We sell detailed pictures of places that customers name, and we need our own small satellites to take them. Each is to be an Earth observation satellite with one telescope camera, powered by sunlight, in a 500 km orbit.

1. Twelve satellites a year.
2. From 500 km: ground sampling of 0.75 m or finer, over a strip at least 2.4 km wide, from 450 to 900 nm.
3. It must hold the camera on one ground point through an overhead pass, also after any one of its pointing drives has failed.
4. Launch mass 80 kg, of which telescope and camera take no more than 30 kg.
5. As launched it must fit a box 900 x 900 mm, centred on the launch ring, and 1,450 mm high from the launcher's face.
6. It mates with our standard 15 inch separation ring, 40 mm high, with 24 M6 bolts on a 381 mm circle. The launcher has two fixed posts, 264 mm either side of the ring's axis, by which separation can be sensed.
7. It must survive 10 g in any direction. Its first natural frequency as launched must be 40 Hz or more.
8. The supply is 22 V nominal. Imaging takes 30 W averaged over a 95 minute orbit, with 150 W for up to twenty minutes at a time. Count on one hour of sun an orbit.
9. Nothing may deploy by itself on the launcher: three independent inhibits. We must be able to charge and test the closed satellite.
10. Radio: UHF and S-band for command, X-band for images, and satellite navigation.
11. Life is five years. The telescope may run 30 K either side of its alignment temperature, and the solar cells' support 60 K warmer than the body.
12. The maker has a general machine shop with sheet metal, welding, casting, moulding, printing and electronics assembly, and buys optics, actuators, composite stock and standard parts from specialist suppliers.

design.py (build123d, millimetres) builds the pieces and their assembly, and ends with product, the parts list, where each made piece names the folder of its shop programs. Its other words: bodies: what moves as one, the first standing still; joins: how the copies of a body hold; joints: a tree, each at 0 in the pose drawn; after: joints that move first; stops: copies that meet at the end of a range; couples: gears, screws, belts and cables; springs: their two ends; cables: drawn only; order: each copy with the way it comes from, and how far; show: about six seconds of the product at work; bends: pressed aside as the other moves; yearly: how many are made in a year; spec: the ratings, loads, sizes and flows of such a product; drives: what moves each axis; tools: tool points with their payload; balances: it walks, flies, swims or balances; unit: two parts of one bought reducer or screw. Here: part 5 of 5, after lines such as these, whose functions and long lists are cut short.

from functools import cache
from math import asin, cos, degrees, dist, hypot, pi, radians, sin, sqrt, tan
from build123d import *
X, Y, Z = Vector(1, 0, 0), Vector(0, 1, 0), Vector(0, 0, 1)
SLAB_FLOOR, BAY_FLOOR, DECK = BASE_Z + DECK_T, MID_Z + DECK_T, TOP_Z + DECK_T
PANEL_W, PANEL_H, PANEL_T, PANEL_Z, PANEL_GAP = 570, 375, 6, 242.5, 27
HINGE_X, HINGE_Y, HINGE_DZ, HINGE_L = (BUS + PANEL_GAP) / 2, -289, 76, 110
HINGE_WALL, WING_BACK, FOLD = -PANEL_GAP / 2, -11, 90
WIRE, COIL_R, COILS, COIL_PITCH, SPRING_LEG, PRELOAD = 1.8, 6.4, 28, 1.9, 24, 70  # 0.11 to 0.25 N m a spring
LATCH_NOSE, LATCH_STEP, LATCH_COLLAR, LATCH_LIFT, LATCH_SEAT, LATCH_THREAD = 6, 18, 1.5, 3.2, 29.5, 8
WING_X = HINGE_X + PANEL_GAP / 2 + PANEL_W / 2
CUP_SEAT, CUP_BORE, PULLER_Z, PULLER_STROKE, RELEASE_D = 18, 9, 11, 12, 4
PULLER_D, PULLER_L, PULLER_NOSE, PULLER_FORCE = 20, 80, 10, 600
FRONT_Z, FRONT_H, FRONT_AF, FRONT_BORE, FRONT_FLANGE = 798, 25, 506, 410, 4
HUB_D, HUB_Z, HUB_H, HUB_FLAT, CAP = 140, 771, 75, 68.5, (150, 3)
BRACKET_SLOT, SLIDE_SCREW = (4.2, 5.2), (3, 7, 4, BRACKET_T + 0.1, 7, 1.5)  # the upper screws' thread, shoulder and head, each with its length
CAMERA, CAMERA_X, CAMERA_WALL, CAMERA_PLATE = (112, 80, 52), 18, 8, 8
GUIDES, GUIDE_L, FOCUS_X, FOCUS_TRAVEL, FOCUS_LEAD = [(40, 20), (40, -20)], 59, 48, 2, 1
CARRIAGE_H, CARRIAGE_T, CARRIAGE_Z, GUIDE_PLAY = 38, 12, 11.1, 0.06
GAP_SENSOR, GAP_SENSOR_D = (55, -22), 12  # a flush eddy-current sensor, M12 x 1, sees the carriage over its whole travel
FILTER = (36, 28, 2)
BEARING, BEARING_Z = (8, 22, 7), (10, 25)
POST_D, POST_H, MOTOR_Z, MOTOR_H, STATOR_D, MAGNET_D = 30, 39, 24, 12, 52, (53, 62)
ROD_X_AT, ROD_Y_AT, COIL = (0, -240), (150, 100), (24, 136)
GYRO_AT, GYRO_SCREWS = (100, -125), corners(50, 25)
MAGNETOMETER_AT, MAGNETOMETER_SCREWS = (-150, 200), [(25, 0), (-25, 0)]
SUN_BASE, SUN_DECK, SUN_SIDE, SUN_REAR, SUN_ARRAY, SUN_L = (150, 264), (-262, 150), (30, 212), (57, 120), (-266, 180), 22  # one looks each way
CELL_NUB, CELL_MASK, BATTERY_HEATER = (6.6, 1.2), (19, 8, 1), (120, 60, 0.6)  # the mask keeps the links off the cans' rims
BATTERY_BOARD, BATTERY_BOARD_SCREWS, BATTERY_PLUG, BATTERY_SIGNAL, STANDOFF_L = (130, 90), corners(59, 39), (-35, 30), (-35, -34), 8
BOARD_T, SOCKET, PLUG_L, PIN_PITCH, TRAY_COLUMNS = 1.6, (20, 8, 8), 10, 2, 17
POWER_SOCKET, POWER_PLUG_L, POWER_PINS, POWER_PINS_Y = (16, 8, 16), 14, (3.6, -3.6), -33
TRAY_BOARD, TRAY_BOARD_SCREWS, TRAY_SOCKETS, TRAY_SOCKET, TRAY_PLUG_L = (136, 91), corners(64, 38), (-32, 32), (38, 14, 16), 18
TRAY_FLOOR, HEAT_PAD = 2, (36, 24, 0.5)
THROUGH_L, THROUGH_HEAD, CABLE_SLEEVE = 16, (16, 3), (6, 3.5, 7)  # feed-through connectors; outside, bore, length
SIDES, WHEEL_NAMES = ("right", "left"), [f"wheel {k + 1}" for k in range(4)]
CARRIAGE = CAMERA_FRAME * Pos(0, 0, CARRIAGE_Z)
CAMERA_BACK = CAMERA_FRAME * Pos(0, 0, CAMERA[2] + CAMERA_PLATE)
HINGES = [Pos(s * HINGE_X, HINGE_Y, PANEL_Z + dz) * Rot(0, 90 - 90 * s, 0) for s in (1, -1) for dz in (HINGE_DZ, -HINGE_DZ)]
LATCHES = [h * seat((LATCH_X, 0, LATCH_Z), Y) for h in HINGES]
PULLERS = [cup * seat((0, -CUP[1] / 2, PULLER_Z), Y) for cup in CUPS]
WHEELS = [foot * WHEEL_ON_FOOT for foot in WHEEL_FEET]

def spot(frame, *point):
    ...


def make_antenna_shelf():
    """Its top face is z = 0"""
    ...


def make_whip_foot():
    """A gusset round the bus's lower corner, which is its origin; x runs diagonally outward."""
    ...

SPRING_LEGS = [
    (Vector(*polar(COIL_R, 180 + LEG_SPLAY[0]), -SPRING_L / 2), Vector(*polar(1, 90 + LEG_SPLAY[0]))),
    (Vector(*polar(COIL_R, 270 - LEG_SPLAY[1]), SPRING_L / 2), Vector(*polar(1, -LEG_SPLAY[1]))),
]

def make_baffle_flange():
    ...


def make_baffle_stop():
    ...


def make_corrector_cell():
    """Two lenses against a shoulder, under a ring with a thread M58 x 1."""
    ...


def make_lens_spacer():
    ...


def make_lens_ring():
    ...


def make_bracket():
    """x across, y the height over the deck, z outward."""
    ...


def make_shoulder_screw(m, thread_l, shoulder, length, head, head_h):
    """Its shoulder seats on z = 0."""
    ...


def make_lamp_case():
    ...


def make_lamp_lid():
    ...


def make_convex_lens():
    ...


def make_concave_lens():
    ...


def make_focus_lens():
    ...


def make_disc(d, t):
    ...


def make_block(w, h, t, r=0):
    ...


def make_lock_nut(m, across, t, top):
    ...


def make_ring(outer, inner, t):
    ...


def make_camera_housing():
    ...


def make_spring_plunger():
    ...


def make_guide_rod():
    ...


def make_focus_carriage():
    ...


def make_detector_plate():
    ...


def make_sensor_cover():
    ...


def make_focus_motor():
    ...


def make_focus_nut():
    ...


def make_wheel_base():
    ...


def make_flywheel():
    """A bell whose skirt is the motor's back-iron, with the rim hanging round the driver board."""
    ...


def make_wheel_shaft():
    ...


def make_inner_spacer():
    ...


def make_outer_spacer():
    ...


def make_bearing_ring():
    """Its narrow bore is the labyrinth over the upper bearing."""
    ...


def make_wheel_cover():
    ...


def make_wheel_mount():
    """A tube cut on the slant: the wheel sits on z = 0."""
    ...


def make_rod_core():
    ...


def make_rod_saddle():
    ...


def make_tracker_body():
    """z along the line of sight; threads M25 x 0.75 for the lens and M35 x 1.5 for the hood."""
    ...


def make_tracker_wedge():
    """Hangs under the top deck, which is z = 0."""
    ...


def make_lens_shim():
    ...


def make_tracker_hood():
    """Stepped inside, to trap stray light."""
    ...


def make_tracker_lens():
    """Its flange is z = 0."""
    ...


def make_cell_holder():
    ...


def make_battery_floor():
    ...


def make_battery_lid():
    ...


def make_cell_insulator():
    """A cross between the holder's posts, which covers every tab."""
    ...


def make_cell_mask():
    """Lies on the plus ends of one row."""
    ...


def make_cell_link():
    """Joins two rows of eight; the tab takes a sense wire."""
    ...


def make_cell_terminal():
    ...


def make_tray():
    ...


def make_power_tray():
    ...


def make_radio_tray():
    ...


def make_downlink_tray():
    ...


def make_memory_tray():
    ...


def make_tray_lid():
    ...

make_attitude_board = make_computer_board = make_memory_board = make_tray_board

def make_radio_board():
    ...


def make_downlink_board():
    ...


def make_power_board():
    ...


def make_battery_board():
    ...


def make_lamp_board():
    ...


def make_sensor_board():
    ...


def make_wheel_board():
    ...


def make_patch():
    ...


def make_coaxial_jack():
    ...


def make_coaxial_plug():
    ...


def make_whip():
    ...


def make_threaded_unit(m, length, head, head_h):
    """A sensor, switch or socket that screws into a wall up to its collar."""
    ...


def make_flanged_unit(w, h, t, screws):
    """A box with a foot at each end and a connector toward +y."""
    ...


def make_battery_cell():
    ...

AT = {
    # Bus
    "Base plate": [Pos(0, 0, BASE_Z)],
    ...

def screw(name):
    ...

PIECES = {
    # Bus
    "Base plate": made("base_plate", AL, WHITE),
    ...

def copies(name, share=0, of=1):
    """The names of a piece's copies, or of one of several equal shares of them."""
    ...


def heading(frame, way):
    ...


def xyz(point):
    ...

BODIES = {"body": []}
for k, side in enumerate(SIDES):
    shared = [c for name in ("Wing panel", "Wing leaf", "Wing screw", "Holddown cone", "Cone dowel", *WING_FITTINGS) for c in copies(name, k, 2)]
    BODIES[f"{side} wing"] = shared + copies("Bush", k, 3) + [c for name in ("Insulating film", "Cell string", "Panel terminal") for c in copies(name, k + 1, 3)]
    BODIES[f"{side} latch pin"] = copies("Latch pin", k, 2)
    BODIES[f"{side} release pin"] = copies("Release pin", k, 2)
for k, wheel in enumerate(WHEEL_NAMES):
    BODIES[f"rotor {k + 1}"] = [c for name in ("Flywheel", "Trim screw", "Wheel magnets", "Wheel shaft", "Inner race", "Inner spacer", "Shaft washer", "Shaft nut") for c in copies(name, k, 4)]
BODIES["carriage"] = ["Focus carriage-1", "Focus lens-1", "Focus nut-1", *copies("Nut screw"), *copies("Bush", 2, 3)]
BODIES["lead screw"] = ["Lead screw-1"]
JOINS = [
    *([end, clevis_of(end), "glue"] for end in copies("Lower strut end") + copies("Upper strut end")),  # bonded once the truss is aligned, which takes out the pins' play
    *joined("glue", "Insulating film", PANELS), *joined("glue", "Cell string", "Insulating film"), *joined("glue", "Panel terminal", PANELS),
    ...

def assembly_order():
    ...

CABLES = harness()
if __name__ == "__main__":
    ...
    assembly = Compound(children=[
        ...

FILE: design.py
        *[place * make_baffle_flange() for place in AT["Baffle flange"]],  # Baffle flange
        *[place * make_baffle_stop() for place in AT["Baffle stop"]],  # Baffle stop
        *[place * screw("Baffle screw") for place in AT["Baffle screw"]],  # Baffle screw
        *[place * make_corrector_cell() for place in AT["Corrector cell"]],  # Corrector cell
        *[place * screw("Corrector screw") for place in AT["Corrector screw"]],  # Corrector screw
        *[place * make_convex_lens() for place in AT["Convex lens"]],  # Convex lens
        *[place * make_concave_lens() for place in AT["Concave lens"]],  # Concave lens
        *[place * make_lens_spacer() for place in AT["Lens spacer"]],  # Lens spacer
        *[place * make_lens_ring() for place in AT["Lens ring"]],  # Lens ring
        *[place * make_bracket() for place in AT["Bracket"]],  # Bracket
        *[place * screw("Bracket screw") for place in AT["Bracket screw"]],  # Bracket screw
        *[place * make_shoulder_screw(*SLIDE_SCREW) for place in AT["Slide screw"]],  # Slide screw
        *[place * make_lamp_case() for place in AT["Lamp case"]],  # Lamp case
        *[place * make_lamp_lid() for place in AT["Lamp lid"]],  # Lamp lid
        *[place * make_lamp_board() for place in AT["Lamp board"]],  # Lamp board
        *[place * make_disc(36, 2) for place in AT["Diffuser"]],  # Diffuser
        *[place * screw("Lamp board screw") for place in AT["Lamp board screw"]],  # Lamp board screw
        *[place * screw("Lamp lid screw") for place in AT["Lamp lid screw"]],  # Lamp lid screw
        *[place * screw("Lamp foot screw") for place in AT["Lamp foot screw"]],  # Lamp foot screw
        *[place * make_camera_housing() for place in AT["Camera housing"]],  # Camera housing
        *[place * make_guide_rod() for place in AT["Guide rod"]],  # Guide rod
        *[place * make_focus_carriage() for place in AT["Focus carriage"]],  # Focus carriage
        *[place * make_focus_lens() for place in AT["Focus lens"]],  # Focus lens
        *[place * make_spring_plunger() for place in AT["Spring plunger"]],  # Spring plunger
        *[place * make_detector_plate() for place in AT["Detector plate"]],  # Detector plate
        *[place * make_block(*FILTER) for place in AT["Filter"]],  # Filter
        *[place * make_focus_motor() for place in AT["Focus motor"]],  # Focus motor
        *[place * make_disc(5, 56) for place in AT["Lead screw"]],  # Lead screw
        *[place * make_focus_nut() for place in AT["Focus nut"]],  # Focus nut
        *[place * screw("Motor screw") for place in AT["Motor screw"]],  # Motor screw
        *[place * screw("Nut screw") for place in AT["Nut screw"]],  # Nut screw
        *[place * make_threaded_unit(GAP_SENSOR_D, CAMERA_PLATE, 14, 10) for place in AT["Focus sensor"]],  # Focus sensor
        *[place * screw("Camera screw") for place in AT["Camera screw"]],  # Camera screw
        *[place * make_sensor_board() for place in AT["Sensor board"]],  # Sensor board
        *[place * make_block(28, 24, 2.5) for place in AT["Image sensor"]],  # Image sensor
        *[place * make_sensor_cover() for place in AT["Sensor cover"]],  # Sensor cover
        *[place * screw("Sensor screw") for place in AT["Sensor screw"]],  # Sensor screw
        *[place * make_wheel_mount() for place in AT["Wheel mount"]],  # Wheel mount
        *[place * make_wheel_base() for place in AT["Wheel base"]],  # Wheel base
        *[place * make_ring(BEARING[1], 13.1, BEARING[2]) for place in AT["Outer race"]],  # Outer race
        *[place * make_ring(12.5, BEARING[0], BEARING[2]) for place in AT["Inner race"]],  # Inner race
        *[place * make_outer_spacer() for place in AT["Outer spacer"]],  # Outer spacer
        *[place * make_inner_spacer() for place in AT["Inner spacer"]],  # Inner spacer
        *[place * make_bearing_ring() for place in AT["Bearing ring"]],  # Bearing ring
        *[place * make_ring(STATOR_D, POST_D, MOTOR_H) for place in AT["Wheel stator"]],  # Wheel stator
        *[place * make_ring(*MAGNET_D[::-1], MOTOR_H) for place in AT["Wheel magnets"]],  # Wheel magnets
        *[place * make_flywheel() for place in AT["Flywheel"]],  # Flywheel
        *[place * screw("Trim screw") for place in AT["Trim screw"]],  # Trim screw
        *[place * make_wheel_shaft() for place in AT["Wheel shaft"]],  # Wheel shaft
        *[place * make_ring(12, 6.4, 1.6) for place in AT["Shaft washer"]],  # Shaft washer
        *[place * make_lock_nut(6, 10, 5.2, 7) for place in AT["Shaft nut"]],  # Shaft nut
        *[place * make_wheel_board() for place in AT["Wheel board"]],  # Wheel board
        *[place * screw("Wheel board screw") for place in AT["Wheel board screw"]],  # Wheel board screw
        *[place * make_wheel_cover() for place in AT["Wheel cover"]],  # Wheel cover
        *[place * screw("Wheel cover screw") for place in AT["Wheel cover screw"]],  # Wheel cover screw
        *[place * screw("Wheel screw") for place in AT["Wheel screw"]],  # Wheel screw
        *[place * screw("Mount screw") for place in AT["Mount screw"]],  # Mount screw
        *[place * make_rod_core() for place in AT["Rod core"]],  # Rod core
        *[place * make_ring(COIL[0], 12.1, COIL[1]) for place in AT["Rod coil"]],  # Rod coil
        *[place * make_rod_saddle() for place in AT["Rod saddle"]],  # Rod saddle
        *[place * screw("Saddle screw") for place in AT["Saddle screw"]],  # Saddle screw
        *[place * make_tracker_body() for place in AT["Tracker body"]],  # Tracker body
        *[place * make_tracker_hood() for place in AT["Tracker hood"]],  # Tracker hood
        *[place * make_tracker_lens() for place in AT["Tracker lens"]],  # Tracker lens
        *[place * make_lens_shim() for place in AT["Lens shim"]],  # Lens shim
        *[place * make_tracker_wedge() for place in AT["Tracker wedge"]],  # Tracker wedge
        *[place * screw("Wedge screw") for place in AT["Wedge screw"]],  # Wedge screw
        *[place * screw("Tracker screw") for place in AT["Tracker screw"]],  # Tracker screw
        *[place * make_flanged_unit(88, 70, 60, tuple(GYRO_SCREWS)) for place in AT["Gyro"]],  # Gyro
        *[place * make_flanged_unit(38, 30, 22, tuple(MAGNETOMETER_SCREWS)) for place in AT["Magnetometer"]],  # Magnetometer
        *[place * screw("Unit screw") for place in AT["Unit screw"]],  # Unit screw
        *[place * make_threaded_unit(12, SUN_L, 18, 3) for place in AT["Sun sensor"]],  # Sun sensor
        *[place * make_threaded_unit(12, SUN_L, 18, 3) for place in AT["Array sun sensor"]],  # Array sun sensor
        *[place * make_battery_floor() for place in AT["Battery floor"]],  # Battery floor
        *[place * make_cell_holder() for place in AT["Cell holder"]],  # Cell holder
        *[place * make_battery_cell() for place in AT["Battery cell"]],  # Battery cell
        *[place * make_cell_link() for place in AT["Cell link"]],  # Cell link
        *[place * make_cell_mask() for place in AT["Cell mask"]],  # Cell mask
        *[place * make_cell_terminal() for place in AT["Cell terminal"]],  # Cell terminal
        *[place * make_cell_insulator() for place in AT["Cell insulator"]],  # Cell insulator
        *[place * make_block(*BATTERY_HEATER) for place in AT["Battery heater"]],  # Battery heater
        *[place * make_battery_lid() for place in AT["Battery lid"]],  # Battery lid
        *[place * make_ring(4.2, 3, STANDOFF_L) for place in AT["Standoff"]],  # Standoff
        *[place * make_battery_board() for place in AT["Battery board"]],  # Battery board
        *[place * screw("Battery board screw") for place in AT["Battery board screw"]],  # Battery board screw
        *[place * screw("Battery screw") for place in AT["Battery screw"]],  # Battery screw
        *[place * make_tray() for place in AT["Tray"]],  # Tray
        *[place * make_power_tray() for place in AT["Power tray"]],  # Power tray
        *[place * make_radio_tray() for place in AT["Radio tray"]],  # Radio tray
        *[place * make_downlink_tray() for place in AT["Downlink tray"]],  # Downlink tray
        *[place * make_memory_tray() for place in AT["Memory tray"]],  # Memory tray
        *[place * make_tray_lid() for place in AT["Tray lid"]],  # Tray lid
        *[place * make_power_board() for place in AT["Power board"]],  # Power board
        *[place * make_attitude_board() for place in AT["Attitude board"]],  # Attitude board
        *[place * make_computer_board() for place in AT["Computer board"]],  # Computer board
        *[place * make_radio_board() for place in AT["Radio board"]],  # Radio board
        *[place * make_memory_board() for place in AT["Memory board"]],  # Memory board
        *[place * make_downlink_board() for place in AT["Downlink board"]],  # Downlink board
        *[place * make_block(*HEAT_PAD, 2) for place in AT["Heat pad"]],  # Heat pad
        *[place * screw("Board screw") for place in AT["Board screw"]],  # Board screw
        *[place * screw("Stack screw") for place in AT["Stack screw"]],  # Stack screw
        *[place * screw("Payload screw") for place in AT["Payload screw"]],  # Payload screw
        *[place * make_block(*TRAY_SOCKET) for place in AT["Tray socket"]],  # Tray socket
        *[place * make_block(36, 11, TRAY_PLUG_L, 3) for place in AT["Tray plug"]],  # Tray plug
        *[place * make_coaxial_jack() for place in AT["Coaxial jack"]],  # Coaxial jack
        *[place * make_coaxial_plug() for place in AT["Coaxial plug"]],  # Coaxial plug
        *[place * make_block(*POWER_SOCKET) for place in AT["Power socket"]],  # Power socket
        *[place * make_block(*POWER_SOCKET[:2], POWER_PLUG_L, 2) for place in AT["Power plug"]],  # Power plug
        *[place * make_block(*SOCKET, 2) for place in AT["Socket"]],  # Socket

        *[place * make_block(*SOCKET[:2], PLUG_L, 3) for place in AT["Plug"]],  # Plug
        *[place * make_threaded_unit(12, SUN_L, 16, 14) for place in AT["Separation switch"]],  # Separation switch
        *[place * make_threaded_unit(12, SUN_L, 20, 16) for place in AT["Arming plug"]],  # Arming plug
        *[place * make_threaded_unit(12, THROUGH_L, *THROUGH_HEAD) for place in AT["Umbilical socket"]],  # Umbilical socket
        *[place * make_threaded_unit(12, THROUGH_L, *THROUGH_HEAD) for place in AT["Feed-through"]],  # Feed-through
        *[place * make_threaded_unit(12, THROUGH_L, *THROUGH_HEAD) for place in AT["Coaxial feed-through"]],  # Coaxial feed-through
        *[place * make_ring(*CABLE_SLEEVE) for place in AT["Cable sleeve"]],  # Cable sleeve
        *[place * make_antenna_shelf() for place in AT["Antenna shelf"]],  # Antenna shelf
        *[place * screw("Shelf screw") for place in AT["Shelf screw"]],  # Shelf screw
        *[place * make_patch() for place in AT["S-band antenna"]],  # S-band antenna
        *[place * make_patch() for place in AT["Navigation antenna"]],  # Navigation antenna
        *[place * make_patch() for place in AT["X-band antenna"]],  # X-band antenna
        *[place * screw("Base antenna screw") for place in AT["Base antenna screw"]],  # Base antenna screw
        *[place * screw("Shelf antenna screw") for place in AT["Shelf antenna screw"]],  # Shelf antenna screw
        *[place * make_whip_foot() for place in AT["Whip foot"]],  # Whip foot
        *[place * screw("Whip screw") for place in AT["Whip screw"]],  # Whip screw
        *[place * make_whip() for place in AT["Whip"]],  # Whip
    ])

HINGE_AXES = [[s * HINGE_X, HINGE_Y, PANEL_Z] for s in (1, -1)]
product = {
    "name": "Earth observation satellite",
    "yearly": 12,
    "pieces": PIECES,
    "bodies": BODIES,
    "joins": JOINS,
    "joints": [
        *({"name": f"{side} fold", "type": "hinge", "on": "body", "moves": f"{side} wing", "at": at, "axis": [0, 0, s], "range": [0, FOLD], "after": {f"{side} latch": LATCH_LIFT}} for side, at, s in zip(SIDES, HINGE_AXES, (1, -1))),
        *({"name": f"{side} latch", "type": "slide", "on": "body", "moves": f"{side} latch pin", "at": xyz(spot(latch, 0, 0, LATCH_STEP)), "axis": [0, 1, 0], "range": [0, LATCH_LIFT]} for side, latch in zip(SIDES, LATCHES[::2])),
        *({"name": f"{side} hold-down", "type": "slide", "on": "body", "moves": f"{side} release pin", "at": xyz(puller.position), "axis": [0, 0, 1], "range": [0, PULLER_STROKE]} for side, puller in zip(SIDES, PULLERS)),
        *({"name": name, "type": "hinge", "on": "body", "moves": f"rotor {k + 1}", "at": xyz(spot(w, 0, 0, BEARING_Z[1])), "axis": heading(w, Z)} for k, (name, w) in enumerate(zip(WHEEL_NAMES, WHEELS))),
        {"name": "focus", "type": "slide", "on": "body", "moves": "carriage", "at": xyz(spot(CARRIAGE, *GUIDES[0], CARRIAGE_H / 2)), "axis": [0, 0, 1], "range": [-FOCUS_TRAVEL, FOCUS_TRAVEL]},
        {"name": "focus screw", "type": "hinge", "on": "body", "moves": "lead screw", "at": xyz(spot(CAMERA_BACK, FOCUS_X, 0, 0)), "axis": [0, 0, 1]},
    ],
    "couples": [{"follows": "focus screw", "drive": "focus", "ratio": -360 / FOCUS_LEAD, "between": ["Lead screw-1", "Focus nut-1"], "unit": True}],
    "stops": [
        *({"joint": f"{side} fold", "at": 0, "between": [f"Wing leaf-{2 * k + 1}", f"Stop screw-{2 * k + 1}"]} for k, side in enumerate(SIDES)),
        *({"joint": f"{side} fold", "at": FOLD, "between": [f"Holddown cone-{k + 1}", f"Holddown cup-{k + 1}"]} for k, side in enumerate(SIDES)),
        *({"joint": f"{side} latch", "at": 0, "between": [f"Latch pin-{k + 1}", f"Wing leaf-{2 * k + 1}"]} for k, side in enumerate(SIDES)),
        *({"joint": f"{side} latch", "at": LATCH_LIFT, "between": [f"Latch pin-{k + 1}", f"Latch plug-{k + 1}"]} for k, side in enumerate(SIDES)),
        {"joint": "focus", "at": FOCUS_TRAVEL, "between": ["Bush-9", "Camera housing-1"]},
        {"joint": "focus", "at": -FOCUS_TRAVEL, "between": ["Bush-11", "Detector plate-1"]},
    ],
    "bends": [[pad, f"{SIDES[k // 2].title()} wall-1"] for k, pad in enumerate(copies("Snubber pad"))],
    "springs": [
        *({"copy": f"Hinge spring-{j + 1}", **{end: [body, xyz(spot(h, *(root + way * SPRING_LEG)))] for end, body, (root, way) in zip(("from", "to"), ("body", f"{SIDES[j // 2]} wing"), SPRING_LEGS)}} for j, h in enumerate(HINGES)),
        *({"copy": f"Latch spring-{k + 1}", "from": ["body", xyz(spot(latch, 0, 0, LATCH_SEAT))], "to": [f"{side} latch pin", xyz(spot(latch, 0, 0, LATCH_STEP + LATCH_COLLAR))]} for k, (side, latch) in enumerate(zip(SIDES, LATCHES[::2]))),
    ],
    "drives": [
        *({"joint": name, "by": [f"Wheel stator-{k + 1}", f"Wheel magnets-{k + 1}"], "rated": 0.033, "peak": 0.042, "speed": 36000} for k, name in enumerate(WHEEL_NAMES)),
        *({"joint": f"{side} hold-down", "by": [f"Pin puller-{k + 1}", f"Release pin-{k + 1}"], "rated": PULLER_FORCE, "peak": PULLER_FORCE, "speed": 50} for k, side in enumerate(SIDES)),
        {"joint": "focus", "by": ["Focus motor-1", "Lead screw-1"], "rated": 30, "peak": 60, "speed": 1},
    ],
    "tools": [{"on": "Top deck-1", "at": [0, 0, DECK], "payload_kg": 30}],
    "balances": True,  # it flies
    "cables": CABLES,
    "order": assembly_order(),
    "show": [
        {"move": {"right latch": LATCH_LIFT, "left latch": LATCH_LIFT}, "seconds": 0.2},
        {"move": {"right fold": FOLD, "left fold": FOLD}, "seconds": 1.2},
        {"move": {"right hold-down": PULLER_STROKE, "left hold-down": PULLER_STROKE}, "seconds": 0.3},
        {"move": {"right hold-down": 0, "left hold-down": 0}, "seconds": 0.3},
        {"move": {"right fold": 0, "left fold": 0}, "seconds": 1.6},
        {"move": {"right latch": 0, "left latch": 0}, "seconds": 0.2},
        {"move": {**{name: 1440 for name in WHEEL_NAMES}, "focus": FOCUS_TRAVEL}, "seconds": 2, "steady": True},
    ],
    "spec": {
        "grams": 80000, "volts": 22, "watts": 150, "hot": {"Secondary heater-1": 25, "Battery heater-1": 20},
        "size": [2 * WING_X + PANEL_W, None, DECK + HUB_Z + HUB_H + CAP[1]], "mates": [["Separation ring-1", "PCD 381"]],
        "loads": [  # 10 g of launch: the whole telescope at its centre of mass, and what its front ring carries
            {"on": "Bench-1", "newtons": 2900, "way": [1, 0, 0], "at": [0, 0, DECK + 254]},
            {"on": "Front ring-1", "newtons": 650, "way": [1, 0, 0], "at": [0, 0, DECK + FRONT_Z]},
        ],
    },
}
